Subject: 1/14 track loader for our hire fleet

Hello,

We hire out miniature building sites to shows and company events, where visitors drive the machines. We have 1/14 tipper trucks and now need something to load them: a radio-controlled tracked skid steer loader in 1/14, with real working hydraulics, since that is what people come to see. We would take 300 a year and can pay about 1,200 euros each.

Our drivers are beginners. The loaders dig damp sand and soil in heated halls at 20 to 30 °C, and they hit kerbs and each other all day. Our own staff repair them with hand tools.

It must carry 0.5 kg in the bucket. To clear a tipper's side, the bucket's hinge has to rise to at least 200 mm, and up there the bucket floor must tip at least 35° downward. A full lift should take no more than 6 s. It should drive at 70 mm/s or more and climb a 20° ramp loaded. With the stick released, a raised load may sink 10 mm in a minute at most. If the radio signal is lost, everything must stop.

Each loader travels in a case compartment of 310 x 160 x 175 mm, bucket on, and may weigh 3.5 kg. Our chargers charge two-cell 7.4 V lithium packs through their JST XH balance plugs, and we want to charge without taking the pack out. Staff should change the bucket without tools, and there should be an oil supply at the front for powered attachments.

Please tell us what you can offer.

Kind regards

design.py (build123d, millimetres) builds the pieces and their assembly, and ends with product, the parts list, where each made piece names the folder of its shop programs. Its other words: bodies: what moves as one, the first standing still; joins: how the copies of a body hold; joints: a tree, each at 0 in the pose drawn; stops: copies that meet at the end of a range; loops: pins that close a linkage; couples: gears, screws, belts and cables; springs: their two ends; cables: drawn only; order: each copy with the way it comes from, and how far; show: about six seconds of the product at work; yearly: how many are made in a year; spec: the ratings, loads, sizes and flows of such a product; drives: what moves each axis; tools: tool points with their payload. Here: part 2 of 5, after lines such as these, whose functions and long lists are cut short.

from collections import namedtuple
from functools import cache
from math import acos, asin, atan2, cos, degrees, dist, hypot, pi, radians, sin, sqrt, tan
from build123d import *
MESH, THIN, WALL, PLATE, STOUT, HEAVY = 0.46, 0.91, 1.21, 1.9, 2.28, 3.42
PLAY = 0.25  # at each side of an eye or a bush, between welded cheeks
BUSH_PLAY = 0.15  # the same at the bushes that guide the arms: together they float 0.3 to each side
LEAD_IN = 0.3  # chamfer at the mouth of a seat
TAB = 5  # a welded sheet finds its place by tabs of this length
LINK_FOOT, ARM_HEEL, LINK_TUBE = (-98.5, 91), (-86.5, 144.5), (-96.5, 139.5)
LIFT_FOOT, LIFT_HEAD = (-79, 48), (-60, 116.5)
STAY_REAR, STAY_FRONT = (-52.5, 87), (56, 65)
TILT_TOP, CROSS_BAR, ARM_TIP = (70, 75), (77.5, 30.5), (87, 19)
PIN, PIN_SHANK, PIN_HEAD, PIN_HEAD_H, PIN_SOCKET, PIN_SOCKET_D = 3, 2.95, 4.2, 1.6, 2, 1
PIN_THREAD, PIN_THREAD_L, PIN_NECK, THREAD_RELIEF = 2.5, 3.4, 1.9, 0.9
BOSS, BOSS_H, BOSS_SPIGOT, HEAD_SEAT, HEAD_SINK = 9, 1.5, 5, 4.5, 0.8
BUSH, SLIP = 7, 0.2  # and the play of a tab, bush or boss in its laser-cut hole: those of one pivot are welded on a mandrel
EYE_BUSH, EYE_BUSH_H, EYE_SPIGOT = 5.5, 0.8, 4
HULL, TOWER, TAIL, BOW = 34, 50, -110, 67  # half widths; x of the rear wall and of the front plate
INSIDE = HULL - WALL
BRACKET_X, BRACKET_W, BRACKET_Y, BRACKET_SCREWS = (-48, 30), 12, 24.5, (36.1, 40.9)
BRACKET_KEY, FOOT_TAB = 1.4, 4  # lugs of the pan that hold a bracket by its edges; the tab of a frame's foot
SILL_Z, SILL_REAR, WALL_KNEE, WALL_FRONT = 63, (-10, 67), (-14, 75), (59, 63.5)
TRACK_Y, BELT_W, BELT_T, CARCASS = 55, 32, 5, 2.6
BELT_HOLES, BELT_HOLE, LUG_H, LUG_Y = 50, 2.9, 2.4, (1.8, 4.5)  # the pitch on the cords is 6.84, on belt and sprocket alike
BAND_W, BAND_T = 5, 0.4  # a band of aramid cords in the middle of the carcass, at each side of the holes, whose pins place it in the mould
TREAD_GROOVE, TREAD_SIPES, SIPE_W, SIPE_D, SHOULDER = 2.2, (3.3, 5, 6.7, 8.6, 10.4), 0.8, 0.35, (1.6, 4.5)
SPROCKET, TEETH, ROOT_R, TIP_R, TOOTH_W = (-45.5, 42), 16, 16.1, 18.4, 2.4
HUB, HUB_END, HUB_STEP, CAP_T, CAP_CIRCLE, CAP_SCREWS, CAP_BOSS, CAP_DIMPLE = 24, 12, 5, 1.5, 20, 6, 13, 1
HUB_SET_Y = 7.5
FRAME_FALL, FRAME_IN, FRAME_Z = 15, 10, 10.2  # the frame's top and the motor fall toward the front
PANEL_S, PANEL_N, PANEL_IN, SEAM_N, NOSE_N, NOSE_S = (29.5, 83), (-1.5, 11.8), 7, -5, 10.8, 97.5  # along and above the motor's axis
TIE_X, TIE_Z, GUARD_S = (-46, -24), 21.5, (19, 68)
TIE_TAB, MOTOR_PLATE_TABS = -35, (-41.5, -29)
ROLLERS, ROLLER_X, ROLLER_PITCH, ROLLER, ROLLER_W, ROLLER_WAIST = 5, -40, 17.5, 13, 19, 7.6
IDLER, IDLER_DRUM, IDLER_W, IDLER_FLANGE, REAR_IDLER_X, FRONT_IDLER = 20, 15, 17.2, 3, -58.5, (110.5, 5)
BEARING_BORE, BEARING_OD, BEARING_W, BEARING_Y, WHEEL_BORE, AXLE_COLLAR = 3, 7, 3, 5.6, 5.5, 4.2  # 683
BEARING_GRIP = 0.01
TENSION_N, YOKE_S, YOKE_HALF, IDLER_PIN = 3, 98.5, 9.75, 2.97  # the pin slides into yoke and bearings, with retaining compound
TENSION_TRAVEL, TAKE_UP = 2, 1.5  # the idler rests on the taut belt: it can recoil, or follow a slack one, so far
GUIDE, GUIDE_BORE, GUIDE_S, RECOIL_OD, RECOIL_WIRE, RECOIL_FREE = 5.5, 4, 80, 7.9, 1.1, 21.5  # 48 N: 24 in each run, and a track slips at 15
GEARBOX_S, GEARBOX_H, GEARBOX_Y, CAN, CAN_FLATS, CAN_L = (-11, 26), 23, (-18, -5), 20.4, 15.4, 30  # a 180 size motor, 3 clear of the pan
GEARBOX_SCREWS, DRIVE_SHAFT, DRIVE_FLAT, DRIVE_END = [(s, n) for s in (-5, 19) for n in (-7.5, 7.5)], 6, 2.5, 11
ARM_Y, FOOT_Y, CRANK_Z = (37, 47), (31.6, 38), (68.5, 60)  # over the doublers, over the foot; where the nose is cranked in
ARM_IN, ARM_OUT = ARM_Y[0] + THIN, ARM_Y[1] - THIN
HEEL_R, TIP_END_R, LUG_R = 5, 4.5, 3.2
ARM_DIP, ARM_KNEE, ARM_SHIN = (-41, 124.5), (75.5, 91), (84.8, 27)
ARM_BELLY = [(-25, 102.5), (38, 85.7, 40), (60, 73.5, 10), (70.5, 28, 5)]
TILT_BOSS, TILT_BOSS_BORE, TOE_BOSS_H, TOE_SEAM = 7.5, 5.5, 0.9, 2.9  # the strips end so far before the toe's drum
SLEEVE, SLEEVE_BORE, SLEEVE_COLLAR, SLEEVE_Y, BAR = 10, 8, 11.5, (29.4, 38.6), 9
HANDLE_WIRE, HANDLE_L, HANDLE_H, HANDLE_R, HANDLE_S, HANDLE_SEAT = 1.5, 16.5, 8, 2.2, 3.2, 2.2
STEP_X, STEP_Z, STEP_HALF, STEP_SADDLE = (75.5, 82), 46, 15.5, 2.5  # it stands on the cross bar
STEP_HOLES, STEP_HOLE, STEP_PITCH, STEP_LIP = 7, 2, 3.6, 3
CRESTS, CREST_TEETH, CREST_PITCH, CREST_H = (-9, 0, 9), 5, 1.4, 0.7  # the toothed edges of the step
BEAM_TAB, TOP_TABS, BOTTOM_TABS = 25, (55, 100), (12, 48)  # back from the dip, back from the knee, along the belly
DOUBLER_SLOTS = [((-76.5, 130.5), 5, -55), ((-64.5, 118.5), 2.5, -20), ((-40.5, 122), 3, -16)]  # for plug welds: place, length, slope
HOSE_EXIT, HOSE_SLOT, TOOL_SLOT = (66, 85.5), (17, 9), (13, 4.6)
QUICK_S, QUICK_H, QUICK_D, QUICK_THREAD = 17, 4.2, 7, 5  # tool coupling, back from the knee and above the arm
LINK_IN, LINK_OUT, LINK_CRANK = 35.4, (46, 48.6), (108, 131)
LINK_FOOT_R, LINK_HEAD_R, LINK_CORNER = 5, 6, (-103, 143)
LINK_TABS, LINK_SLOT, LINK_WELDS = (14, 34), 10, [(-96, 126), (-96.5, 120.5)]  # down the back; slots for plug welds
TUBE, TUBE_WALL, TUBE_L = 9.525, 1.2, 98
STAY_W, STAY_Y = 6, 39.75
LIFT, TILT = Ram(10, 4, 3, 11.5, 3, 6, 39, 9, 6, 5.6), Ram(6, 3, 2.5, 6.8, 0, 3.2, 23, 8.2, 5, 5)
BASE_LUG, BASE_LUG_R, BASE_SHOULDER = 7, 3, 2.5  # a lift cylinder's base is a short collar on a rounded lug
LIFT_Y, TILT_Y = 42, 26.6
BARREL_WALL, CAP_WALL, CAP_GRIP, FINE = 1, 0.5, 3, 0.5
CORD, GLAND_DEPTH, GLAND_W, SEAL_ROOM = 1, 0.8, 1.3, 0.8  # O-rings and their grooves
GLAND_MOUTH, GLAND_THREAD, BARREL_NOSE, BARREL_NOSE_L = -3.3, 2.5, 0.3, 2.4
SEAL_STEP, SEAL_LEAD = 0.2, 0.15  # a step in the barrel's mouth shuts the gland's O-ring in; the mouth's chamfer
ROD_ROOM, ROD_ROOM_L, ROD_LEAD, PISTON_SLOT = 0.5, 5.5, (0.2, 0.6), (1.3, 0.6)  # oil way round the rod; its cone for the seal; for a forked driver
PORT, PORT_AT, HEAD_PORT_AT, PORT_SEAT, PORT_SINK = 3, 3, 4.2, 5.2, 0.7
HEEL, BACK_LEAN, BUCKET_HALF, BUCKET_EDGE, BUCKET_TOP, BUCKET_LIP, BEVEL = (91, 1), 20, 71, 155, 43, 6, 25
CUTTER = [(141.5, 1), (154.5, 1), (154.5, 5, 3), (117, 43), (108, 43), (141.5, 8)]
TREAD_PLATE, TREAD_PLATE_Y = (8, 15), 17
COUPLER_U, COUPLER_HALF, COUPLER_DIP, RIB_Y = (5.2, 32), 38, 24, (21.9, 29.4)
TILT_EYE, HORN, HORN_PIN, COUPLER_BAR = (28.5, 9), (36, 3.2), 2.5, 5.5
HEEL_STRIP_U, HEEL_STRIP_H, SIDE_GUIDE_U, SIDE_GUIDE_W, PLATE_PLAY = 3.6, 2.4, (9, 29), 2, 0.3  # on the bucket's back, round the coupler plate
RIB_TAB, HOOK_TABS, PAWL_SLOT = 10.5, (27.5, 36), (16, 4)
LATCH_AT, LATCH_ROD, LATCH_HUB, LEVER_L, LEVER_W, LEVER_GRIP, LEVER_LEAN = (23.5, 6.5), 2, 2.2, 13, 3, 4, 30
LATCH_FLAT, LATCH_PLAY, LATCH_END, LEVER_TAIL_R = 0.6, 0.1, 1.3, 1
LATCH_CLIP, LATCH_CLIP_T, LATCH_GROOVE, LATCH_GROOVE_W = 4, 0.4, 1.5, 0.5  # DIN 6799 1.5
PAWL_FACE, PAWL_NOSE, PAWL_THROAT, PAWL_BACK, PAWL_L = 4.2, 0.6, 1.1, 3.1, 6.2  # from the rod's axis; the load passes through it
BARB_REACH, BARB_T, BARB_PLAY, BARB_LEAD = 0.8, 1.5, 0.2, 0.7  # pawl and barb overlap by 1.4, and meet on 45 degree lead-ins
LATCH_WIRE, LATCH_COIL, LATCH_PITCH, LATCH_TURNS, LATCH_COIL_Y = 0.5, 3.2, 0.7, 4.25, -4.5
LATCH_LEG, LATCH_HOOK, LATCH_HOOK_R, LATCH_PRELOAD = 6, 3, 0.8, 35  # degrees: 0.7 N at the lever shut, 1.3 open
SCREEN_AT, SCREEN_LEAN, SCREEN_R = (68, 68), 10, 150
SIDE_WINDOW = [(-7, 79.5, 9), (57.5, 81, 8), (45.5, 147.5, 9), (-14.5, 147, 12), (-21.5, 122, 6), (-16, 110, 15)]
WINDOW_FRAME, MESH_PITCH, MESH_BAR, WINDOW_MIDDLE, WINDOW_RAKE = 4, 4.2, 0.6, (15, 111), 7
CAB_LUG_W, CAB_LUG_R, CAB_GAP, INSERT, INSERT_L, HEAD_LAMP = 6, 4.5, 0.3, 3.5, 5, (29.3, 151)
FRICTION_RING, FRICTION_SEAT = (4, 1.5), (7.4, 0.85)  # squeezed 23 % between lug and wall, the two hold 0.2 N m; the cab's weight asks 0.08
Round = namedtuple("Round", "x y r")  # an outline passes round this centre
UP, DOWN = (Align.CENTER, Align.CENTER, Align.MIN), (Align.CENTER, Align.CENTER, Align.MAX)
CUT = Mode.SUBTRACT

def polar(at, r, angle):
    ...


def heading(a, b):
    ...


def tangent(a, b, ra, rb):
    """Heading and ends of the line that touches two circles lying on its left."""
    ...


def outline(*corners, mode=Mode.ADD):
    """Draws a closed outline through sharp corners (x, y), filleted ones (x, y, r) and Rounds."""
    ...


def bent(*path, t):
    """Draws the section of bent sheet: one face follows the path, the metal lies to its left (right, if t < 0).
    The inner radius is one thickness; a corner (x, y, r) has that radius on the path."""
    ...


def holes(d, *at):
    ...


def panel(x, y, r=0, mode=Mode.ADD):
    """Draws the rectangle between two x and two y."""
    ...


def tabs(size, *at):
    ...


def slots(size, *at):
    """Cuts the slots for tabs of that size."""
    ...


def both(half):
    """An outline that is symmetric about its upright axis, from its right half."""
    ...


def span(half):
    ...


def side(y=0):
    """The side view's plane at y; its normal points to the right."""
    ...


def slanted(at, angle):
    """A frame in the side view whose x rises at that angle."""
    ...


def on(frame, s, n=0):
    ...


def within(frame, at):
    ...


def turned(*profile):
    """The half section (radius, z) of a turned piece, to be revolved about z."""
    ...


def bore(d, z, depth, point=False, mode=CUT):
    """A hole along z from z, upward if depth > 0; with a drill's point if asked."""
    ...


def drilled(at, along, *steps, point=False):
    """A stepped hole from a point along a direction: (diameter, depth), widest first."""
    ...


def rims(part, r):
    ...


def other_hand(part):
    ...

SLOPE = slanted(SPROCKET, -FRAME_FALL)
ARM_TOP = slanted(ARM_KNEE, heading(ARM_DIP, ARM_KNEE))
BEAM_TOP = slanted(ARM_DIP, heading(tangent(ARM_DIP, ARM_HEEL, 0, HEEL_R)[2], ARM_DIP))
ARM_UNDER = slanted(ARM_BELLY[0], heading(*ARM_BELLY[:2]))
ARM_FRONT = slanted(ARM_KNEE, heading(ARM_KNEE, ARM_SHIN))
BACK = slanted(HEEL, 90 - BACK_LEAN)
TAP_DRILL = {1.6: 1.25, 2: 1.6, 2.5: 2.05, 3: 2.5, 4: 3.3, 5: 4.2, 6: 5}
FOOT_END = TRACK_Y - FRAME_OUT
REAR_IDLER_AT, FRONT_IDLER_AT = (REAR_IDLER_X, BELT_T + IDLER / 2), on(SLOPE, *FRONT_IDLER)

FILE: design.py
def make_bulkhead():
    with BuildPart() as bulkhead:
        with BuildSketch(Plane.YZ):
            outline(*both([(FRAME_IN, SEAM_N + 2.5), (FRAME_IN, NOSE_N - WALL, WALL + 0.1)]))
            holes(GUIDE + SLIP, (0, TENSION_N))
        extrude(amount=WALL)
    return bulkhead.part


def make_frame_tie():
    with BuildPart() as tie:
        with BuildSketch():
            panel(TIE_X, span(FRAME_IN))
            tabs((TAB, 2 * WALL), (TIE_TAB, -FRAME_IN))
            slots((TAB, WALL), *[(x, GEARBOX_Y[1] + WALL / 2) for x in MOTOR_PLATE_TABS])
        extrude(amount=WALL / 2, both=True)
    return tie.part


def make_motor_plate():
    front = GEARBOX_S[1] - 0.5
    with BuildPart() as plate:
        with BuildSketch(side()):
            outline((TIE_X[0], TIE_Z), (TIE_X[1] - 0.5, TIE_Z), on(SLOPE, front, -9), on(SLOPE, front, PANEL_N[1]), on(SLOPE, GUARD_S[0], PANEL_N[1]), Round(*SPROCKET, 12.5))
            tabs((TAB, 2 * WALL), *[(x, TIE_Z) for x in MOTOR_PLATE_TABS])
            holes(9.5, SPROCKET)
            holes(2.7, *[on(SLOPE, *at) for at in GEARBOX_SCREWS])
        extrude(amount=-WALL)
    return plate.part


def make_motor_guard():
    with BuildPart() as guard:
        with BuildSketch():
            panel(GUARD_S, span(6), 1)
        extrude(amount=WALL)
    return guard.part


def make_frame_foot():
    with BuildPart() as foot:
        with BuildSketch():
            panel(span(BRACKET_W / 2), (HULL + 0.2, FOOT_END))
            tabs((FOOT_TAB, 2 * WALL), (0, FOOT_END))
            holes(2.5, *[(0, y) for y in BRACKET_SCREWS])
        extrude(amount=HEAVY)
    return foot.part


GUIDE_L, TENSION_ROD_L = YOKE_S - TENSION_TRAVEL - GUIDE_S, YOKE_S - GUIDE_S + TAKE_UP


def make_tension_guide():
    with BuildPart() as guide:
        Cylinder(GUIDE / 2, GUIDE_L, align=UP)
        chamfer(rims(guide, GUIDE / 2), 0.2)
        Hole(GUIDE_BORE / 2)
    return guide.part


def make_tension_rod():
    with BuildPart() as rod:
        Cylinder(GUIDE_BORE / 2 - 0.03, TENSION_ROD_L, align=UP)
        with Locations((0, 0, TENSION_ROD_L)):
            Cylinder(1.25, THIN, align=UP)
        drilled((0, 0, 0), (0, 0, 1), (2.5, 5), (TAP_DRILL[2.5], 6.5), point=True)
    return rod.part


def make_yoke():
    s, n = FRONT_IDLER
    with BuildPart() as yoke:
        with BuildSketch(Plane.XY.offset(-5)):
            bent((s + 5, YOKE_HALF), (YOKE_S, YOKE_HALF), (YOKE_S, -YOKE_HALF), (s + 5, -YOKE_HALF), t=THIN)
        extrude(amount=20)
        with BuildSketch(side()):
            outline((YOKE_S - 1, TENSION_N - 4.5), (YOKE_S + 4, TENSION_N - 4.5), Round(s, n, 3), (YOKE_S + 4, TENSION_N + 4.5), (YOKE_S - 1, TENSION_N + 4.5))
            holes(BEARING_BORE, FRONT_IDLER)
        extrude(amount=FRAME_IN, both=True, mode=Mode.INTERSECT)
        drilled((YOKE_S, 0, TENSION_N), (1, 0, 0), (2.5 + SLIP, THIN))
    return yoke.part


def coil(outer, wire, length):
    with BuildPart() as spring:
        Cylinder(outer / 2, length, align=UP)
        Hole(outer / 2 - wire)
    return spring.part


RECOIL_L = YOKE_S - PANEL_S[1] - WALL


def make_recoil_spring():
    return coil(RECOIL_OD, RECOIL_WIRE, RECOIL_L)


BEARING_SEAT = BEARING_OD - BEARING_GRIP


def bearing_seats(wheel, half):
    for way in (-1, 1):
        drilled((0, 0, way * half), (0, 0, -way), (BEARING_SEAT, half - BEARING_Y), (WHEEL_BORE, half))
    chamfer([e for e in rims(wheel, BEARING_SEAT / 2) if abs(e.center().Z) > half - 0.01], LEAD_IN)


@cache
def make_roller():
    """A spool: its drums run on the belt at both sides of the lugs."""
    neck = LUG_Y[1] + 0.3
    with BuildPart() as roller:
        Cylinder(ROLLER / 2, ROLLER_W)
        chamfer(rims(roller, ROLLER / 2), 0.4)
        revolve(turned((ROLLER_WAIST / 2, -neck), (ROLLER, -neck), (ROLLER, neck), (ROLLER_WAIST / 2, neck)), Axis.Z, mode=CUT)
        bearing_seats(roller, ROLLER_W / 2)
    return roller.part


@cache
def make_idler():
    """Its flange runs between the rows of lugs."""
    with BuildPart() as idler:
        Cylinder(IDLER_DRUM / 2, IDLER_W)
        Cylinder(IDLER / 2, IDLER_FLANGE)
        chamfer(rims(idler, IDLER / 2) + [e for e in rims(idler, IDLER_DRUM / 2) if abs(e.center().Z) > IDLER_FLANGE], 0.4)
        bearing_seats(idler, IDLER_W / 2)
    return idler.part


@cache
def make_axle():
    with BuildPart() as axle:
        Cylinder(BEARING_BORE / 2, 2 * FRAME_IN)
        chamfer(rims(axle, BEARING_BORE / 2), 0.15)
        Cylinder(AXLE_COLLAR / 2, 2 * BEARING_Y)
        for way in (-1, 1):
            drilled((0, 0, way * FRAME_IN), (0, 0, -way), (2, 4), (TAP_DRILL[2], 5.2), point=True)
    return axle.part


def make_idler_pin():
    with BuildPart() as pin:
        Cylinder(IDLER_PIN / 2, 2 * YOKE_HALF)
        chamfer(pin.edges().filter_by(GeomType.CIRCLE), 0.3)
    return pin.part


CAP_HOLES = [polar((0, 0), CAP_CIRCLE / 2, 360 / CAP_SCREWS * (k + 0.5)) for k in range(CAP_SCREWS)]
HUB_RING = ROOT_R - LUG_H


TOOTH_GAP = [(TIP_R + 1, 3.4), (ROOT_R - 0.05, 2, 0.9), (ROOT_R - 0.05, -2, 0.9), (TIP_R + 1, -3.4)]


def sprocket_rim():
    with BuildSketch() as rim:
        Circle(TIP_R)
        with BuildSketch(mode=Mode.PRIVATE) as gap:
            outline(*TOOTH_GAP)
        with PolarLocations(0, TEETH, 180 / TEETH):
            add(gap.sketch, mode=CUT)
    return rim.sketch


@cache
def make_sprocket():
    with BuildPart() as sprocket:
        extrude(sprocket_rim(), TOOTH_W / 2, both=True)
        Cylinder(HUB_RING, HUB_STEP, align=UP)
        Cylinder(HUB / 2, HUB_END, align=UP)
        Hole(DRIVE_SHAFT / 2)
        chamfer(rims(sprocket, DRIVE_SHAFT / 2), LEAD_IN)
        for at in CAP_HOLES:
            drilled((*at, HUB_END), (0, 0, -1), (1.6, 3.5), (TAP_DRILL[1.6], 4.7), point=True)
        drilled((HUB / 2, 0, HUB_SET_Y), (-1, 0, 0), (3, HUB / 2 - 1))
    return sprocket.part


def make_hub_cap():
    with BuildPart() as cap:
        Cylinder(HUB / 2, CAP_T, align=UP)
        chamfer(cap.edges().group_by(Axis.Z)[-1], 0.3)
        Cylinder(CAP_BOSS / 2, CAP_T + 0.4, align=UP)
        with Locations((0, 0, CAP_T + 0.4)):
            Cone(0, CAP_DIMPLE / 2, CAP_DIMPLE / 2, align=DOWN, mode=CUT)
        with Locations(*CAP_HOLES):
            Hole(0.9)
    return cap.part


# The belt's inner face runs round these; it bellies a little before the front idler and along its upper run
BELT_BOW = 400
BELT_PATH = [Round(*REAR_IDLER_AT, IDLER / 2), Round(50, BELT_T + 22, 22), Round(*FRONT_IDLER_AT, IDLER / 2), Round(*on(SLOPE, 55, ROOT_R + 1.3 - BELT_BOW), BELT_BOW), Round(*SPROCKET, ROOT_R)]
BELT_RUNS = [tangent(a, b, a.r, b.r) for a, b in zip(BELT_PATH, BELT_PATH[1:] + BELT_PATH[:1])]
MESH_ANGLE = (BELT_RUNS[-2][0] % 360 + BELT_RUNS[-1][0] % 360) / 2 - 90  # the middle of the wrap on the sprocket


def belt_stations():
    """A frame at every half pitch, from the middle of the sprocket: x along the belt, z outward from its inner face."""
    legs = []
    for k, wheel in enumerate(BELT_PATH):
        came, (goes, start, end) = BELT_RUNS[k - 1][0], BELT_RUNS[k]
        legs += [(radians((goes - came) % 360) * (wheel.r + CARCASS / 2), wheel, came), (dist(start, end), start, goes)]
    length = sum(leg[0] for leg in legs)
    stations = []
    for k in range(2 * BELT_HOLES):
        s = (k * length / (2 * BELT_HOLES) - legs[-1][0] - legs[-2][0] / 2) % length
        for run, where, way in legs:
            if s <= run:
                break
            s -= run
        if isinstance(where, Round):
            way += degrees(s / (where.r + CARCASS / 2))
        stations.append(slanted(polar(where, where.r, way - 90) if isinstance(where, Round) else polar(where, s, way), way + 180))
    return stations


def belt_section():
    """Across the belt: sloping shoulders, fine sipes, and the channel that the drive holes lie in."""
    channel, half = BELT_HOLE / 2 + 0.15, BELT_W / 2
    sipes = [corner for y in TREAD_SIPES[::-1] for corner in ((y + SIPE_W / 2, BELT_T), (y + SIPE_W / 2, BELT_T - SIPE_D), (y - SIPE_W / 2, BELT_T - SIPE_D), (y - SIPE_W / 2, BELT_T))]
    outline(*both([(half, 0), (half, BELT_T - SHOULDER[0]), (half - SHOULDER[1], BELT_T), *sipes, (channel, BELT_T), (channel, CARCASS)]))


def prism(plane, depth, *corners):
    with BuildPart() as block:
        with BuildSketch(plane):
            outline(*corners)
        extrude(amount=depth)
    return block.part


def endless(section):
    """A section carried once round the belt's path."""
    with BuildPart() as loop:
        for wheel, (came, _, start), (goes, end, then) in zip(BELT_PATH, BELT_RUNS[-1:] + BELT_RUNS, BELT_RUNS):
            with BuildSketch(Plane(slanted(start, came + 180) * Plane.YZ.location)):
                section()
            revolve(axis=Axis((wheel.x, 0, wheel.y), (0, -1, 0)), revolution_arc=(goes - came) % 360)
            with BuildSketch(Plane(slanted(end, goes + 180) * Plane.YZ.location)):
                section()
            extrude(amount=-dist(end, then))
    return loop.part


BANDS = [Pos(0, y, 0) for y in span((BELT_HOLE + BAND_W) / 2)]


@cache
def make_cord_band():
    return endless(lambda: panel(span(BAND_W / 2), ((CARCASS - BAND_T) / 2, (CARCASS + BAND_T) / 2)))


@cache
def belt_outside():
    stations, root = belt_stations(), CARCASS + 0.1
    groove = prism(side(1), -BELT_W / 2, *both([(TREAD_GROOVE / 2, root), (TREAD_GROOVE / 2 + 0.6, BELT_T + 1)]))
    notch = prism(Plane.XY.offset(root + 0.2), 3, *both([(0.4, 7.5), (1.5, BELT_W / 2 + 1)]))
    lug = prism(side(LUG_Y[0]), LUG_Y[0] - LUG_Y[1], *both([(1.3, -LUG_H), (2.2, 0.5)]))
    with BuildPart() as belt:
        add(endless(belt_section))
        row = lambda first: [s * Rot(0, 0, 180 * (k % 2)) for k, s in enumerate(stations[::2], first)]  # the two rows of blocks are staggered
        add([groove.moved(s) for s in row(0)] + [notch.moved(s) for s in row(1)], mode=CUT)
        with Locations(*stations[::2]):
            Box(BELT_HOLE, BELT_HOLE, 2 * root + 1, mode=CUT)
        add([lug.moved(s * Rot(0, 0, turn)) for s in stations[1::2] for turn in (0, 180)])
    return belt.part


@cache
def make_track_belt():
    with BuildPart() as belt:
        add(belt_outside())
        add([make_cord_band().moved(at) for at in BANDS], mode=CUT)
    return belt.part


# Worm gear motor, drawn for the left track: x along its axis, y outward
def make_gearbox():
    with BuildPart() as box:
        with BuildSketch(side()):
            outline((GEARBOX_S[0], -GEARBOX_H / 2, 7), (GEARBOX_S[1], -GEARBOX_H / 2, 1), (GEARBOX_S[1], GEARBOX_H / 2, 1), (GEARBOX_S[0], GEARBOX_H / 2, 7))
        extrude(amount=GEARBOX_Y[1] - GEARBOX_Y[0])
        with Locations(side()):
            Cylinder(4.5, 1, align=DOWN)
        drilled((0, 1, 0), (0, -1, 0), (DRIVE_SHAFT + 0.1, 13))
        for s, n in GEARBOX_SCREWS:
            drilled((s, 0, n), (0, -1, 0), (2.5, 5))
    return box.part


CAN_Y = GEARBOX_Y[0] + CAN_FLATS / 2


def can_section(inset=0):
    with BuildSketch() as section:
        Circle(CAN / 2 - inset)
        Rectangle(CAN, CAN_FLATS - 2 * inset, mode=Mode.INTERSECT)
        fillet(section.vertices(), 1.5)
    return section.sketch


def make_motor_can():
    with BuildPart() as can:
        extrude(can_section(), CAN_L - 1.5)
    return can.part


def make_motor_end():
    with BuildPart() as end:
        extrude(can_section(0.2), 1.5)
        Cylinder(3, 3, align=UP)
        with Locations((6.5, 0, 1.5), (-6.5, 0, 1.5)):
            Box(0.5, 2.5, 3, align=UP)  # solder tags
    return end.part


def make_drive_shaft():
    with BuildPart() as shaft:
        with Locations((0, 0, GEARBOX_Y[1] - 11.5)):
            Cylinder(DRIVE_SHAFT / 2, DRIVE_END - GEARBOX_Y[1] + 11.5, align=UP)
        chamfer(shaft.edges().filter_by(GeomType.CIRCLE), 0.4)
        with Locations((DRIVE_FLAT + 1, 0, DRIVE_END)):
            Box(2, DRIVE_SHAFT, 11, align=DOWN, mode=CUT)
    return shaft.part


# ======== Lift arms
HEEL_TOP = tangent(ARM_DIP, ARM_HEEL, 0, HEEL_R)[2]
FOOT_SOLE = tangent(ARM_BELLY[-1], ARM_TIP, 0, TIP_END_R)
FOOT_INSTEP = tangent(ARM_TIP, ARM_SHIN, TIP_END_R, 0)
ARM_NOSE = [Round(*ARM_TIP, TIP_END_R), (*ARM_SHIN, 8), (*ARM_KNEE, 2 * THIN)]
ARM_BEAM = [ARM_DIP, Round(*ARM_HEEL, HEEL_R), (-45, 113.5)]
HANDLES = [ARM_FRONT * Pos(HANDLE_S, way * (ARM_OUT + HANDLE_WIRE / 2), 0) for way in (1, -1)]


STRIP_TABS = ([BEAM_TOP * Pos(-BEAM_TAB, 0, -THIN / 2), *[ARM_TOP * Pos(-s, 0, -THIN / 2) for s in TOP_TABS]], [ARM_UNDER * Pos(s, 0, THIN / 2) for s in BOTTOM_TABS])


def strip_tabs(places, y):
    """The tabs of a box section's strip, out to its side plates' outer faces."""
    with Locations(*[at * Pos(0, sum(y) / 2, 0) for at in places]):
        Box(TAB, y[1] - y[0], THIN)


def strip_notches(places):
    with Locations(*places):
        Box(TAB + SLIP, 2 * TOWER, THIN + SLIP, mode=CUT)


def hose_slot(more=0, mode=Mode.ADD):
    with Locations(HOSE_EXIT):
        SlotOverall(*[size + 2 * more for size in HOSE_SLOT], rotation=heading(ARM_DIP, ARM_KNEE), mode=mode)


def nose_holes():
    holes(TILT_BOSS + SLIP, TILT_TOP)
    holes(SLEEVE + SLIP, CROSS_BAR)
    holes(BUSH + SLIP, ARM_TIP)


def make_arm_outer_plate():
    end = CRANK_Z[0] + 1
    with BuildPart() as plate:
        with BuildSketch(side()):
            outline(*ARM_BELLY[:-1], *ARM_NOSE[1:], *ARM_BEAM)
            outline(*ARM_BELLY, *ARM_NOSE[1:], (40, 95))
            panel((0, 100), (0, end), mode=CUT)
            holes(TILT_BOSS + SLIP, TILT_TOP)
            holes(BUSH + SLIP, ARM_HEEL)
        extrude(amount=-THIN)
        strip_notches(STRIP_TABS[0] + STRIP_TABS[1])
    return plate.part


def make_left_arm_plate():
    with BuildPart() as plate:
        with BuildSketch(Plane.YZ):
            bent((ARM_IN, 160), (ARM_IN, CRANK_Z[0]), (FOOT_Y[0], CRANK_Z[1]), (FOOT_Y[0], 0), t=THIN)
        extrude(amount=100, both=True)
        with BuildSketch(side()):
            outline(*ARM_BELLY, *ARM_NOSE, *ARM_BEAM)
            nose_holes()
            holes(BUSH + SLIP, ARM_HEEL)
            hose_slot(mode=CUT)
        extrude(amount=-TOWER, mode=Mode.INTERSECT)
        strip_notches(STRIP_TABS[0] + STRIP_TABS[1])
    return plate.part


def make_left_arm_nose():
    with BuildPart() as plate:
        with BuildSketch(Plane.YZ):
            bent((ARM_Y[1], 110), (ARM_Y[1], CRANK_Z[0]), (FOOT_Y[1], CRANK_Z[1]), (FOOT_Y[1], 0), t=-THIN)
        extrude(amount=100)
        with BuildSketch(side()):
            outline(Round(32.5, 94.5, 3.5), (44, 82.4, 20), *ARM_BELLY[2:], *ARM_NOSE, (*on(ARM_TOP, -20, -0.5), 20))
            nose_holes()
        extrude(amount=-TOWER, mode=Mode.INTERSECT)
        with Locations(*[HANDLES[0] * Pos(s, 0, 0) for s in (0, HANDLE_L)]):  # notches for the handle's legs
            Box(HANDLE_WIRE + SLIP, 2 * HANDLE_WIRE, 2 * HANDLE_SEAT, mode=CUT)
    return plate.part


def arm_room():
    """The width between an arm's side plates, seen from the front."""
    inner, outer, foot_in, foot_out = ARM_IN + THIN, ARM_OUT - THIN, FOOT_Y[0] + THIN, FOOT_Y[1] - THIN
    with BuildSketch(Plane.YZ) as room:
        outline((inner, 160), (inner, CRANK_Z[0] - 0.7), (foot_in, CRANK_Z[1] - 1), (foot_in, 0), (foot_out, 0), (foot_out, CRANK_Z[1] + 0.8), (outer, CRANK_Z[0]), (outer, 160))
    return room.sketch


def make_left_arm_top():
    with BuildPart() as strip:
        with BuildSketch(side()):
            bent(HEEL_TOP, ARM_DIP, ARM_KNEE, ARM_NOSE[1], polar(FOOT_INSTEP[1], TOE_SEAM, FOOT_INSTEP[0]), t=-THIN)
        extrude(amount=-TOWER)
        extrude(arm_room(), 100, both=True, mode=Mode.INTERSECT)
        strip_tabs(STRIP_TABS[0], (ARM_IN, ARM_OUT))
        with BuildSketch(Plane(ARM_TOP)), Locations((-QUICK_S - 17, LIFT_Y)):
            SlotOverall(*TOOL_SLOT)
        extrude(amount=-THIN, mode=CUT)
    return strip.part


def make_left_arm_bottom():
    with BuildPart() as strip:
        with BuildSketch(side()):
            bent(*ARM_BELLY, polar(FOOT_SOLE[2], -TOE_SEAM, FOOT_SOLE[0]), t=THIN)
        extrude(amount=-TOWER)
        extrude(arm_room(), 100, both=True, mode=Mode.INTERSECT)
        strip_tabs(STRIP_TABS[1], (ARM_IN, ARM_OUT))
    return strip.part


def make_right_arm_plate():
    return other_hand(make_left_arm_plate())


def make_right_arm_nose():
    return other_hand(make_left_arm_nose())


def make_right_arm_top():
    return other_hand(make_left_arm_top())


def make_right_arm_bottom():
    return other_hand(make_left_arm_bottom())


def make_arm_doubler():
    with BuildPart() as doubler:
        with BuildSketch(side()):
            outline(Round(*ARM_HEEL, HEEL_R), (-70, 115, 12), (-53.5, 110.5, 3), Round(*STAY_REAR, LUG_R), (-44, 102.5, 11), Round(-8, 103.5, 3), (-29, 121, 20), ARM_DIP)
            outline(Round(-33, 111.5, 4), Round(-18, 106.5, 1.3), (-25, 111.6, 15), mode=CUT)
            holes(BUSH + SLIP, ARM_HEEL)
            holes(EYE_SPIGOT + SLIP, LIFT_HEAD, STAY_REAR)
        extrude(amount=-THIN)
    return doubler.part


def make_inner_doubler():
    with BuildPart() as doubler:
        add(make_arm_doubler())
        with BuildSketch(side()):
            for at, length, slope in DOUBLER_SLOTS:
                with Locations(at):
                    Rectangle(length, THIN + SLIP, rotation=slope)
        extrude(amount=-THIN, mode=CUT)
    return doubler.part


def bush(length):
    with BuildPart() as tube:
        Cylinder(BUSH / 2, length, align=UP)
        chamfer(rims(tube, BUSH / 2), 0.2)
        Hole(PIN / 2)
        chamfer([e for e in rims(tube, PIN / 2) if e.center().Z > 0.01], LEAD_IN)
    return tube.part


HEEL_BUSH_Y = (LINK_IN + WALL + BUSH_PLAY, LINK_OUT[1] - WALL - BUSH_PLAY)
FOOT_BUSH_Y = (HULL + BUSH_PLAY, TOWER - WALL - BUSH_PLAY)
LONG_PIN = TOWER + BOSS_H - HEAD_SINK - HULL
HEEL_PIN = LINK_OUT[1] + BOSS_H - HEAD_SINK - LINK_IN - WALL
ARM_PIN = ARM_Y[1] - ARM_IN - EYE_BUSH_H
LINK_NUT_H = STAY_Y - PLAY - ARM_IN
LINK_PIN = ARM_Y[1] - ARM_IN - LINK_NUT_H
EYE_PIN = RIB_Y[1] - RIB_Y[0] - THREAD_RELIEF
STAY_PIN = 2 * (PLATE + PLAY)
CAB_INSERT_Y = INSIDE - CAB_GAP - FRICTION_SEAT[1]
CAB_PIN = HULL + 0.05 - CAB_INSERT_Y  # its head draws the wall on to the friction ring
TIP_BUSH_Y = (RIB_Y[1] + PLATE + PLAY, FOOT_Y[1] + TOE_BOSS_H)
TIP_PIN = TIP_BUSH_Y[1] - PIN_HEAD_H - RIB_Y[0]  # its head lies flush in the boss

PIN_SHANKS = {"Long pin": LONG_PIN, "Tip pin": TIP_PIN, "Heel pin": HEEL_PIN, "Arm pin": ARM_PIN, "Link pin": LINK_PIN, "Eye pin": EYE_PIN, "Ear pin": STAY_PIN, "Cab pin": CAB_PIN}
TILT_HALF = TILT.bore / 2 + BARREL_WALL + CAP_WALL
TILT_BOSS_Y = (TILT_Y + TILT_HALF + PLAY, ARM_Y[1] + 0.6)
TILT_PIN_Y = TILT_Y - TILT_HALF - PLAY
TILT_PIN_SEAT = TILT_PIN_Y + HEEL_PIN - TILT_BOSS_Y[0]


def make_heel_bush():
    return bush(HEEL_BUSH_Y[1] - HEEL_BUSH_Y[0])


def make_foot_bush():
    return bush(FOOT_BUSH_Y[1] - FOOT_BUSH_Y[0])


TOE_DRUM = (FOOT_Y[0] + THIN - TIP_BUSH_Y[0], FOOT_Y[1] - THIN - TIP_BUSH_Y[0])


def make_tip_bush():
    """Its drum stands between the side plates and closes the toe."""
    length, (low, high) = TIP_BUSH_Y[1] - TIP_BUSH_Y[0], TOE_DRUM
    with BuildPart() as tip:
        Cylinder(BUSH / 2, length, align=UP)
        chamfer(rims(tip, BUSH / 2), 0.2)
        with Locations((0, 0, low)):
            Cylinder(TIP_END_R, high - low, align=UP)
        drilled((0, 0, length), (0, 0, -1), (HEAD_SEAT, PIN_HEAD_H + PLAY), (PIN, length))
    return tip.part


def make_tilt_boss():
    length = TILT_BOSS_Y[1] - TILT_BOSS_Y[0]
    with BuildPart() as boss:
        Cylinder(TILT_BOSS / 2, length, align=UP)
        chamfer(rims(boss, TILT_BOSS / 2), 0.2)
        drilled((0, 0, length), (0, 0, -1), (TILT_BOSS_BORE, length / 2), (PIN_THREAD, length))
        drilled((0, 0, 0), (0, 0, 1), (PIN, TILT_PIN_SEAT))
    return boss.part


SLEEVE_FLOOR = 2.5


def make_foot_sleeve():
    length = SLEEVE_Y[1] - SLEEVE_Y[0]
    with BuildPart() as sleeve:
        Cylinder(SLEEVE / 2, length, align=UP)
        Cylinder(SLEEVE_COLLAR / 2, FOOT_Y[0] - SLEEVE_Y[0], align=UP)
        chamfer(sleeve.faces().sort_by(Axis.Z)[0].edges() + sleeve.faces().sort_by(Axis.Z)[-1].edges(), 0.3)
        drilled((0, 0, length), (0, 0, -1), (SLEEVE_BORE, length - SLEEVE_FLOOR), (3.1, length))
    return sleeve.part


def tie_bar(d, half, thread, deep):
    with BuildPart() as bar:
        Cylinder(d / 2, 2 * half)
        chamfer(rims(bar, d / 2), 0.2)
        for way in (-1, 1):
            drilled((0, 0, way * half), (0, 0, -way), (thread, deep), (TAP_DRILL[thread], deep + 1.5), point=True)
    return bar.part


def make_cross_bar():
    return tie_bar(BAR, SLEEVE_Y[0], 3, 7)


CREST_L = CREST_TEETH * CREST_PITCH
STEP_RAILS = (STEP_X[0] + THIN / 2, STEP_X[1] - THIN / 2)


def make_step():
    """A tread whose two legs saddle the cross bar."""
    foot = CROSS_BAR[1] + STEP_SADDLE
    with BuildPart() as step:
        with BuildSketch(Plane.YZ.offset(STEP_X[0])):
            bent((-STEP_HALF, foot), (-STEP_HALF, STEP_Z), (STEP_HALF, STEP_Z), (STEP_HALF, foot), t=-THIN)
        extrude(amount=STEP_X[1] - STEP_X[0])
        with BuildSketch(side()), Locations(CROSS_BAR):
            Circle(BAR / 2)
        extrude(amount=STEP_HALF, both=True, mode=CUT)
        with BuildSketch(Plane.XY.offset(STEP_Z)):
            with Locations((sum(STEP_X) / 2, 0)), GridLocations(0, STEP_PITCH, 1, STEP_HOLES):
                Rectangle(STEP_HOLE, STEP_HOLE)
            tabs((THIN + SLIP, CREST_L + SLIP), *[(x, y) for x in STEP_RAILS for y in CRESTS])
        extrude(amount=-THIN, mode=CUT)
    return step.part


def make_step_rail():
    """It hangs under the tread's edge; its toothed crests stand up through the notches."""
    with BuildPart() as rail:
        with BuildSketch(Plane.YZ):
            panel(span(STEP_HALF - 2 * THIN), (-STEP_LIP, -THIN))
            for y in CRESTS:
                teeth = [(y + (k - CREST_TEETH) * CREST_PITCH / 2, CREST_H * (k % 2)) for k in range(2 * CREST_TEETH + 1)]
                outline((y - CREST_L / 2, -THIN), *teeth, (y + CREST_L / 2, -THIN))
        extrude(amount=THIN / 2, both=True)
    return rail.part


def eye_bush(hole, collar, spigot):
    with BuildPart() as eye:
        Cylinder(EYE_BUSH / 2, collar, align=UP)
        Cylinder(EYE_SPIGOT / 2, spigot, align=DOWN)
        Hole(hole / 2)
    return eye.part


def make_eye_bush():
    return eye_bush(PIN, EYE_BUSH_H, THIN)


def make_eye_nut():
    return eye_bush(PIN_THREAD, EYE_BUSH_H, PIN_THREAD_L - EYE_BUSH_H)


def make_link_nut():
    """It passes the cab, and so lies deeper in the arm."""
    return eye_bush(PIN_THREAD, LINK_NUT_H, PIN_THREAD_L - LINK_NUT_H)


STAY_SPACER_L = ARM_OUT - EYE_BUSH_H - STAY_Y - PLATE - 2 * PLAY


def make_link_spacer():
    with BuildPart() as spacer:
        Cylinder(EYE_BUSH / 2, STAY_SPACER_L, align=UP)
        Hole(PIN / 2 + 0.05)
    return spacer.part


def wire(d, r, *points):
    """Wire bent in the side view's plane; its first leg runs along z."""
    with BuildPart() as rod:
        with BuildLine(Plane.XZ) as path:
            FilletPolyline(*points, radius=r)
        with BuildSketch(Plane.XY.offset(points[0][1])), Locations((points[0][0], 0)):
            Circle(d / 2)
        sweep(path=path.wire())
    return rod.part


HANDLE = [(0, -HANDLE_SEAT), (0, HANDLE_H), (HANDLE_L, HANDLE_H), (HANDLE_L, -HANDLE_SEAT)]


def make_arm_handle():
    return wire(HANDLE_WIRE, HANDLE_R, *HANDLE)


def make_coupling_lug():
    with BuildPart() as lug:
        with BuildSketch(Plane.YZ):
            outline((-3, 0), (3, 0), Round(0, QUICK_H, QUICK_D / 2 + 0.3))
            holes(QUICK_THREAD + 0.2, (0, QUICK_H))
        extrude(amount=-WALL)
    return lug.part


# ======== Rear links and control links
LINK_TOP = tangent(ARM_HEEL, LINK_CORNER, LINK_HEAD_R, 0)
LINK_BACK = tangent(LINK_CORNER, LINK_FOOT, 0, LINK_FOOT_R)
DOWN_LINK = slanted(LINK_CORNER, LINK_BACK[0]) * Pos(0, 0, THIN / 2)
BACK_TABS = [DOWN_LINK * Pos(s, 0, 0) for s in LINK_TABS]


def link_blank():
    outline(Round(*LINK_FOOT, LINK_FOOT_R), (-91.5, 127, 25), Round(*ARM_HEEL, LINK_HEAD_R), (*LINK_CORNER, 2 * THIN))
    holes(BUSH + SLIP, LINK_FOOT)
    holes(BOSS_SPIGOT + SLIP, ARM_HEEL)
    holes(TUBE + SLIP, LINK_TUBE)


def make_link_inner_plate():
    with BuildPart() as plate:
        with BuildSketch(side()):
            link_blank()
            slots((THIN, TAB / 2), *LINK_WELDS)
        extrude(amount=-THIN)
        strip_notches(BACK_TABS)
    return plate.part


def make_left_link_plate():
    with BuildPart() as plate:
        with BuildSketch(Plane.YZ):
            bent((LINK_OUT[0], 80), *zip(LINK_OUT, LINK_CRANK), (LINK_OUT[1], 160), t=THIN)
        extrude(amount=TAIL)
        with BuildSketch(side()):
            link_blank()
        extrude(amount=-TOWER, mode=Mode.INTERSECT)
    return plate.part


def make_left_link_back():
    low, high = (y - THIN for y in LINK_OUT)
    with BuildPart() as strip:
        with BuildSketch(side()):
            bent(LINK_BACK[2], LINK_CORNER, polar(LINK_TOP[1], 4.5, LINK_TOP[0]), t=-THIN)
        extrude(amount=-TOWER)
        with BuildSketch(Plane.YZ):
            outline((LINK_IN + THIN, 80), (low, 80), (low, LINK_CRANK[0] + 0.2), (high, LINK_CRANK[1] + 0.2), (high, 160), (LINK_IN + THIN, 160))
        extrude(amount=TAIL, mode=Mode.INTERSECT)
        strip_tabs(BACK_TABS, (LINK_IN, low))
        with Locations(DOWN_LINK * Pos(LINK_SLOT, LIFT_Y, 0)):
            Box(THIN + SLIP, TAB, 2 * THIN, mode=CUT)
    return strip.part


def make_right_link_plate():
    return other_hand(make_left_link_plate())


def make_right_link_back():
    return other_hand(make_left_link_back())


def make_link_tube():
    with BuildPart() as tube:
        Cylinder(TUBE / 2, TUBE_L)
        Hole(TUBE / 2 - TUBE_WALL)
    return tube.part


STAY_L = dist(STAY_REAR, STAY_FRONT)


def make_control_link():
    with BuildPart() as link:
        with BuildSketch(side()):
            SlotCenterPoint((STAY_L / 2, 0), (0, 0), STAY_W)
            holes(PIN, (0, 0), (STAY_L, 0))
        extrude(amount=-PLATE)
    return link.part


def pivot_pin(shank, screwed=PIN_THREAD_L):
    """A shouldered pin; its origin lies under the head."""
    neck, tip = -shank - THREAD_RELIEF, -shank - screwed
    with BuildPart() as pin:
        revolve(turned((0, PIN_HEAD_H), (PIN_HEAD / 2 - 0.3, PIN_HEAD_H), (PIN_HEAD / 2, PIN_HEAD_H - 0.3), (PIN_HEAD / 2, 0), (PIN_SHANK / 2, 0), (PIN_SHANK / 2, -shank), (PIN_NECK / 2, -shank),
                       (PIN_NECK / 2, neck), (PIN_THREAD / 2, neck), (PIN_THREAD / 2, tip + 0.3), (PIN_THREAD / 2 - 0.3, tip), (0, tip)), Axis.Z)
        with BuildSketch(Plane.XY.offset(PIN_HEAD_H)):
            RegularPolygon(PIN_SOCKET / 2, 6, major_radius=False)
        extrude(amount=-PIN_SOCKET_D, mode=CUT)
        drilled((0, 0, PIN_HEAD_H), (0, 0, -1), (PIN_SOCKET, PIN_SOCKET_D + 0.1), point=True)
    return pin.part


def make_long_pin():
    return pivot_pin(LONG_PIN)


def make_tip_pin():
    return pivot_pin(TIP_PIN)


def make_heel_pin():
    return pivot_pin(HEEL_PIN)


def make_arm_pin():
    return pivot_pin(ARM_PIN)


def make_link_pin():
    return pivot_pin(LINK_PIN)


def make_eye_pin():
    return pivot_pin(EYE_PIN, THREAD_RELIEF + PLATE)


def make_ear_pin():
    return pivot_pin(STAY_PIN)


# ======== Cylinders: z runs from the base pin to the rod's eye, the pins lie along y, the ports at -x
barrel_r = lambda ram: ram.bore / 2 + BARREL_WALL
cap_r = lambda ram: barrel_r(ram) + CAP_WALL
gland_z = lambda ram: ram.floor + ram.piston + ram.stroke
barrel_z = lambda ram: ram.floor - ram.spigot
barrel_l = lambda ram: ram.spigot + ram.piston + ram.stroke + GLAND_W
foot_port_z = lambda ram: barrel_z(ram) - PORT_AT
seal_bore = lambda ram: ram.bore + 2 * SEAL_STEP
rod_seal_z = lambda ram: ram.head - 1.3
rod_l = lambda ram: ram.stroke + ram.head  # between its shoulders
closed = lambda ram: ram.floor + ram.piston + rod_l(ram) + ram.neck
rod_ends = lambda ram: (ram.piston - 0.2, ram.neck - PIN / 2 - 0.1)  # threaded lengths in piston and eye
BASE_END = 4


def base_holes(ram):
    """For the pin, and for the banjo."""
    r = cap_r(ram)
    return [((0, r, 0), (0, -1, 0), (PIN, 2 * r)), ((-r, 0, foot_port_z(ram)), (1, 0, 0), (PORT_SEAT, PORT_SINK), (PORT, PORT_SINK + 3.8), (TAP_DRILL[PORT], r + 0.8))]


def ram_barrel(ram):
    """Its plain nose bears on the gland's floor. It is soldered to the base in a jig, with its gland screwed home: so the ports point their way."""
    r, end = barrel_r(ram), barrel_l(ram)
    with BuildPart() as barrel:
        revolve(turned((0, 0), (r, 0), (r, end - BARREL_NOSE_L - BARREL_NOSE), (r - BARREL_NOSE, end - BARREL_NOSE_L), (r - BARREL_NOSE, end), (0, end)), Axis.Z)
        drilled((0, 0, end), (0, 0, -1), (seal_bore(ram), GLAND_W), (ram.bore, end))
        chamfer([e for e in rims(barrel, seal_bore(ram) / 2) if e.center().Z > end - 0.01], SEAL_LEAD)
    return barrel.part


def gland_blank(ram):
    r = cap_r(ram)
    with BuildPart() as gland:
        revolve(turned((0, GLAND_MOUTH), (r, GLAND_MOUTH), (r, ram.head - 0.4), (r - 0.4, ram.head), (0, ram.head)), Axis.Z)
        drilled((0, 0, GLAND_MOUTH), (0, 0, 1), (2 * barrel_r(ram), GLAND_THREAD), (2 * barrel_r(ram) - FINE, -GLAND_MOUTH), (ram.rod, ram.head - GLAND_MOUTH))
        with Locations((0, 0, rod_seal_z(ram))):
            Cylinder(ram.rod / 2 + GLAND_DEPTH, GLAND_W, mode=CUT)
        chamfer([e for e in rims(gland, ram.rod / 2) if e.center().Z > ram.head - 0.01], 0.2)
    return gland.part


def gland_recess(ram):
    """It leaves a spigot, which stops the piston and carries an O-ring in the barrel's mouth: the squeeze is radial, 20 %, however hard the gland is tightened."""
    return seal_bore(ram) / 2 - GLAND_DEPTH, barrel_r(ram) - FINE / 2


def ram_gland(ram):
    with BuildPart() as gland:
        add(gland_blank(ram))
        with BuildSketch():
            spigot, wall = gland_recess(ram)
            Circle(wall)
            Circle(spigot, mode=CUT)
        extrude(amount=GLAND_W, mode=CUT)
        bore(ram.rod + ROD_ROOM, 0, ROD_ROOM_L)
        drilled((-cap_r(ram), 0, HEAD_PORT_AT), (1, 0, 0), (PORT_SEAT, PORT_SINK), (PORT, cap_r(ram) - 1))
    return gland.part


piston_seal_z = lambda ram: (ram.piston + PISTON_SLOT[1] / 2) / 2


def piston_blank(ram):
    r, seal = ram.bore / 2 - 0.025, piston_seal_z(ram)
    with BuildPart() as piston:
        Cylinder(r, ram.piston, align=UP)
        chamfer(rims(piston, r), 0.2)
        revolve(turned((ram.bore / 2 - GLAND_DEPTH, seal - GLAND_W / 2), (ram.bore, seal - GLAND_W / 2), (ram.bore, seal + GLAND_W / 2), (ram.bore / 2 - GLAND_DEPTH, seal + GLAND_W / 2)), Axis.Z, mode=CUT)
        Hole(ram.thread / 2)
    return piston.part


def ram_piston(ram):
    """Both ends of the rod are tightened at once, between this slot and a pin through the eye."""
    with BuildPart() as piston:
        add(piston_blank(ram))
        Box(PISTON_SLOT[0], ram.bore, PISTON_SLOT[1], align=UP, mode=CUT)
    return piston.part


def ram_rod(ram):
    r, t, neck, (low, high), top, (cone, cone_l) = ram.rod / 2 - 0.025, ram.thread / 2, ram.thread / 2 - 0.33, rod_ends(ram), rod_l(ram), ROD_LEAD
    with BuildPart() as rod:
        revolve(turned((0, -low), (t - 0.3, -low), (t, 0.3 - low), (t, -THREAD_RELIEF), (neck, -THREAD_RELIEF), (neck, 0), (r - cone, 0), (r, cone_l), (r, top - cone_l), (r - cone, top), (neck, top),
                       (neck, top + THREAD_RELIEF), (t, top + THREAD_RELIEF), (t, top + high - 0.3), (t - 0.3, top + high), (0, top + high)), Axis.Z)
    return rod.part


def ram_eye(ram):
    with BuildPart() as eye:
        revolve(turned((0, -ram.neck), (ram.eye / 2, -ram.neck), (ram.eye / 2, 2.8, 1.6), (0, 2.8)), Axis.Z)
        drilled((0, ram.eye, 0), (0, -1, 0), (PIN, 2 * ram.eye))
        drilled((0, 0, -ram.neck), (0, 0, 1), (ram.thread, ram.neck - 0.6))
    return eye.part


def lift_base_blank():
    r, spigot = cap_r(LIFT), LIFT.bore / 2 - 0.05
    with BuildPart() as base:
        revolve(turned((0, -BASE_LUG / 2), (r, -BASE_LUG / 2), (r, barrel_z(LIFT) - 0.3), (r - 0.3, barrel_z(LIFT)), (spigot, barrel_z(LIFT)),
                       (spigot, LIFT.floor - 0.3), (spigot - 0.3, LIFT.floor), (0, LIFT.floor)), Axis.Z)
        drilled((0, 0, LIFT.floor), (0, 0, -1), (2, LIFT.spigot + PORT_AT), point=True)
    return base.part


def make_lift_base():
    with BuildPart() as base:
        add(lift_base_blank())
        with BuildSketch(side()):
            outline(*both([(BASE_LUG / 2, -BASE_LUG / 2, BASE_LUG_R), (BASE_LUG / 2, BASE_SHOULDER), (LIFT.bore, BASE_SHOULDER), (LIFT.bore, LIFT.floor)]))
        extrude(amount=LIFT.bore, both=True, mode=Mode.INTERSECT)
        for hole in base_holes(LIFT):
            drilled(*hole, point=True)
    return base.part


def make_lift_barrel():
    return ram_barrel(LIFT)


def make_lift_gland():
    return ram_gland(LIFT)


def make_lift_piston():
    return ram_piston(LIFT)


def make_lift_rod():
    return ram_rod(LIFT)


def make_lift_eye():
    return ram_eye(LIFT)


def make_tilt_base():
    r, top = cap_r(TILT), TILT.floor + CAP_GRIP
    with BuildPart() as base:
        revolve(turned((0, -BASE_END), (r, -BASE_END, BASE_END - 1), (r, top), (0, top)), Axis.Z)
        drilled((0, 0, top), (0, 0, -1), (2 * barrel_r(TILT) + 0.1, CAP_GRIP), (2, CAP_GRIP + PORT_AT), point=True)
        for hole in base_holes(TILT):
            drilled(*hole, point=True)
    return base.part


def make_tilt_barrel():
    return ram_barrel(TILT)


def make_tilt_gland():
    return ram_gland(TILT)


def make_tilt_piston():
    return ram_piston(TILT)


def make_tilt_rod():
    return ram_rod(TILT)


def make_tilt_eye():
    return ram_eye(TILT)


# ======== Coupler and bucket: x is u, z is v
COUPLER_PIVOT = within(BACK, ARM_TIP)


def make_coupler_plate():
    top, leg = COUPLER_U[1], LATCH_AT[0] - (LATCH_COIL + LATCH_WIRE) / 2
    with BuildPart() as plate:
        with BuildSketch():
            panel(COUPLER_U, span(COUPLER_HALF), 3)
            outline((top + 1, -20), (COUPLER_DIP + 3, -20, 1), (COUPLER_DIP, -17, 1), (COUPLER_DIP, 17, 1), (COUPLER_DIP + 3, 20, 1), (top + 1, 20), mode=CUT)
            for y in span(TILT_Y):  # the bucket's hooks come through to the pawls
                panel((PAWL_SLOT[0], top + 2), (y - PAWL_SLOT[1] / 2, y + PAWL_SLOT[1] / 2), 1, mode=CUT)
            panel((leg, top), (LATCH_COIL_Y - PLATE / 2, LATCH_COIL_Y + PLATE / 2), 0.5, mode=CUT)  # the seat of the spring's leg
            slots((TAB, PLATE), *[(RIB_TAB, y) for rib in RIB_Y for y in span(rib + PLATE / 2)])
        extrude(amount=PLATE)
    return plate.part


def coupler_rib(eye_hole):
    with BuildPart() as rib:
        with BuildSketch(side()):
            outline((COUPLER_U[0] + 1, PLATE), (COUPLER_U[1], PLATE), Round(*HORN, 2.9), (32.3, 6, 1.5), Round(*TILT_EYE, 3), Round(*COUPLER_PIVOT, 3.6), (COUPLER_U[0] + 1, 4.5, 1))
            tabs((TAB, 2 * PLATE), (RIB_TAB, PLATE))
            holes(PIN, COUPLER_PIVOT)
            holes(eye_hole, TILT_EYE)
            holes(HORN_PIN + 0.1, HORN)
            holes(LATCH_ROD + LATCH_PLAY, LATCH_AT)
        extrude(amount=-PLATE)
    return rib.part


def make_inner_rib():
    return coupler_rib(PIN_THREAD)


def make_outer_rib():
    return coupler_rib(PIN)


def make_coupler_bar():
    return tie_bar(COUPLER_BAR, RIB_Y[0], PIN_THREAD, PIN_THREAD_L + 1)


def make_rib_tube():
    """It carries the coupler bar on between a pair of ribs, round the pin."""
    with BuildPart() as tube:
        Cylinder(COUPLER_BAR / 2, RIB_Y[1] - RIB_Y[0] - PLATE, align=UP)
        Hole(PIN / 2 + 0.1)
    return tube.part


# The latch: a rod through the ribs, a pawl between each pair of them, a lever and a torsion spring in the middle
LATCH_CLIP_Y = RIB_Y[1] + PLATE + LATCH_PLAY
LATCH_HALF = LATCH_CLIP_Y + LATCH_GROOVE_W + LATCH_END
LEVER_TAIL = (LATCH_AT[1] - PLATE - LEVER_TAIL_R) / sin(radians(LEVER_LEAN))  # shut, the tail lies on the plate; open, on the coupler bar
TO_BAR = dist(LATCH_AT, COUPLER_PIVOT)
LATCH_SWING = round(180 + LEVER_LEAN - heading(LATCH_AT, COUPLER_PIVOT) - degrees(acos((LEVER_TAIL ** 2 + TO_BAR ** 2 - (COUPLER_BAR / 2 + LEVER_TAIL_R) ** 2) / (2 * LEVER_TAIL * TO_BAR))), 1)


def latch_rod_blank():
    with BuildPart() as rod:
        Cylinder(LATCH_ROD / 2, 2 * LATCH_HALF)
        chamfer(rims(rod, LATCH_ROD / 2), 0.2)
        for way in (-1, 1):
            near, far = way * LATCH_CLIP_Y, way * (LATCH_CLIP_Y + LATCH_GROOVE_W)
            revolve(turned((LATCH_GROOVE / 2, near), (LATCH_ROD, near), (LATCH_ROD, far), (LATCH_GROOVE / 2, far)), Axis.Z, mode=CUT)
    return rod.part


def make_latch_rod():
    with BuildPart() as rod:
        add(latch_rod_blank())
        with Locations((LATCH_FLAT + LATCH_ROD / 2, 0, 0)):
            Box(LATCH_ROD, LATCH_ROD, 2 * LATCH_HALF, mode=CUT)
    return rod.part


def latch_hole():
    with BuildSketch(mode=Mode.PRIVATE) as hole:
        Circle((LATCH_ROD + LATCH_PLAY) / 2)
        panel((LATCH_FLAT + LATCH_PLAY / 2, LATCH_ROD), span(LATCH_ROD), mode=CUT)
    return hole.sketch


def make_latch_pawl():
    ramp = PAWL_NOSE + PAWL_THROAT
    with BuildPart() as pawl:
        with BuildSketch(side()):
            outline(Round(0, 0, LATCH_HUB), (-PAWL_BACK, -2, 3), (-PAWL_BACK, 0.6 - PAWL_L, 1), (-PAWL_THROAT, -PAWL_L, 0.5), (PAWL_NOSE, ramp - PAWL_L),
                    (PAWL_NOSE, -PAWL_FACE), (-PAWL_THROAT, -PAWL_FACE), (-PAWL_THROAT, -LATCH_HUB))
            add(latch_hole(), mode=CUT)
        extrude(amount=PLATE / 2, both=True)
    return pawl.part


def make_latch_lever():
    along = lambda s, turn=0: polar((0, 0), s, LEVER_LEAN + turn)
    with BuildPart() as lever:
        with BuildSketch(side()):
            outline(Round(*along(-LEVER_TAIL), LEVER_TAIL_R), along(LEVER_W / 2, -90), Round(*along(LEVER_L), LEVER_W / 2), along(LEVER_W / 2, 90))
            Circle(LATCH_HUB)
            with Locations(along(LEVER_L)):
                Circle(LEVER_GRIP / 2)
            add(latch_hole(), mode=CUT)
        extrude(amount=PLATE / 2, both=True)
    return lever.part


COIL_R, COIL_L = LATCH_COIL / 2, LATCH_TURNS * LATCH_PITCH
LATCH_ARM = (COIL_R * cos(radians(LEVER_LEAN)) + (LEVER_W + LATCH_WIRE) / 2) / sin(radians(LEVER_LEAN))  # to the lever's front edge
SPRING_ENDS = [(COIL_R, -LATCH_LEG, 0), (-LATCH_ARM, COIL_R, COIL_L + LATCH_HOOK)]


def make_latch_spring():
    """One leg lies in the plate's notch, the other hooks round the lever; opening winds it tighter."""
    with BuildPart() as spring:
        with BuildLine() as path:
            Line(SPRING_ENDS[0], (COIL_R, 0, 0))
            Helix(LATCH_PITCH, COIL_L, COIL_R)
            FilletPolyline((0, COIL_R, COIL_L), (-LATCH_ARM, COIL_R, COIL_L), SPRING_ENDS[1], radius=LATCH_HOOK_R)
        with BuildSketch(Plane(SPRING_ENDS[0], z_dir=(0, 1, 0))):
            Circle(LATCH_WIRE / 2)
        sweep(path=path.wire(), is_frenet=True)
    return spring.part


BUCKET_CORNER = (HEEL[0] + (BUCKET_TOP - HEEL[1]) * tan(radians(BACK_LEAN)), BUCKET_TOP)
EDGE_LAND = 0.3


def bucket_shell(bevel):
    with BuildPart() as shell:
        with BuildSketch(side()):
            bent((BUCKET_EDGE, HEEL[1]), HEEL, BUCKET_CORNER, (BUCKET_CORNER[0] + BUCKET_LIP, BUCKET_TOP), t=-WALL)
            if bevel:
                edge = (BUCKET_EDGE, HEEL[1] + EDGE_LAND)
                outline(edge, polar(edge, 4, 180 - bevel), (BUCKET_EDGE, HEEL[1] + 3), mode=CUT)
        extrude(amount=BUCKET_HALF - WALL, both=True)
        with BuildSketch(Plane(BACK), mode=Mode.PRIVATE) as seats:
            tabs((TAB + SLIP, PLATE + SLIP), *[(u, y) for u in HOOK_TABS for y in span(TILT_Y)])
        extrude(seats.sketch, -WALL, mode=CUT)
    return shell.part


def make_bucket_shell():
    return bucket_shell(BEVEL)


def make_bucket_side():
    with BuildPart() as plate:
        with BuildSketch(side()):
            outline((*HEEL, 2 * WALL), *CUTTER[1:4], (*BUCKET_CORNER, 2 * WALL))
        extrude(amount=-WALL)
    return plate.part


def make_side_cutter():
    """A blunt wear strip over the side plate's edge; the bucket digs sand and soil."""
    with BuildPart() as cutter:
        with BuildSketch(side()):
            outline(*CUTTER)
        extrude(amount=-THIN)
    return cutter.part


def make_bucket_hook():
    """Its upper end hangs on a horn; the barb at its lower end is caught by a pawl."""
    u, v = HORN
    stem, tip, under = LATCH_AT[0] + PAWL_NOSE + PLATE_PLAY, LATCH_AT[0] - BARB_REACH, LATCH_AT[1] - PAWL_FACE + BARB_PLAY
    over = under + BARB_T
    with BuildPart() as hook:
        with BuildSketch(side()):
            outline((stem, 0), (u + 7.5, 0), (u + 7.5, 1.5, 1), (u + 2.5, v + 2.6, 2), (u - 1.2, v + 2.6, 0.5), (u - 1.2, v), (u - 2.7, v - 1.5),
                    (stem + 4, v - 1.5, 1), (stem + 2, over, 1), (tip + BARB_LEAD, over), (tip, over - BARB_LEAD), (tip, under), (stem, under))
            tabs((TAB, WALL), *[(at, -WALL / 2) for at in HOOK_TABS])
            with Locations((u - 2.5 - 0.15, v)):
                SlotCenterToCenter(5, HORN_PIN + 0.3, mode=CUT)
        extrude(amount=PLATE / 2, both=True)
    return hook.part


def make_heel_strip():
    """It stands under the coupler plate's edge, so that the bucket can't rise off the horns."""
    with BuildPart() as strip:
        with BuildSketch(Plane.YZ):
            outline(*both([(COUPLER_HALF, 0), (COUPLER_HALF, HEEL_STRIP_H, 0.5)]))
        extrude(amount=WALL)
    return strip.part


def make_side_guide():
    with BuildPart() as guide:
        with BuildSketch():
            panel(SIDE_GUIDE_U, span(SIDE_GUIDE_W / 2), 0.5)
        extrude(amount=PLATE)
    return guide.part


def make_tread_plate():
    with BuildPart() as plate:
        with BuildSketch():
            RectangleRounded(*TREAD_PLATE, 0.5)
            for across, along in ((3, 6), (2, 5)):
                with GridLocations(2.4, 2.4, across, along):
                    Circle(0.5, mode=CUT)
        extrude(amount=MESH)
    return plate.part


# ======== Cab
CAB_SOLE = slanted(SILL_REAR, heading(SILL_REAR, WALL_FRONT))
PILOT, SCREW_BOSS, SCREW_BOSS_L = 1.1, 3.4, 4.8  # for the 1.4 tapping screws
CAB_LEAD, CAB_LEAD_WAY, LAMP_WAY = (20, 112), (6.6, 5.2), 17  # the head lamps' PH plug passes it; they go in from inside


def screen_barrel(out):
    """The cab's front is a part of this upright barrel; its own x runs forward, z up the screen."""
    return Solid.make_cylinder(SCREEN_R + out, 200, Plane((-SCREEN_R, 0, -50)))


def on_screen(y, u, out=0):
    """A frame on the screen's curve whose z points outward and whose y points up."""
    return Pos(-SCREEN_R, 0, u) * Rot(0, 0, degrees(asin(y / SCREEN_R))) * Pos(SCREEN_R + out, 0, 0) * Plane.YZ.location


def window_opening():
    with BuildSketch() as opening:
        outline(*SIDE_WINDOW)
        offset(amount=-WINDOW_FRAME)
    return opening.sketch
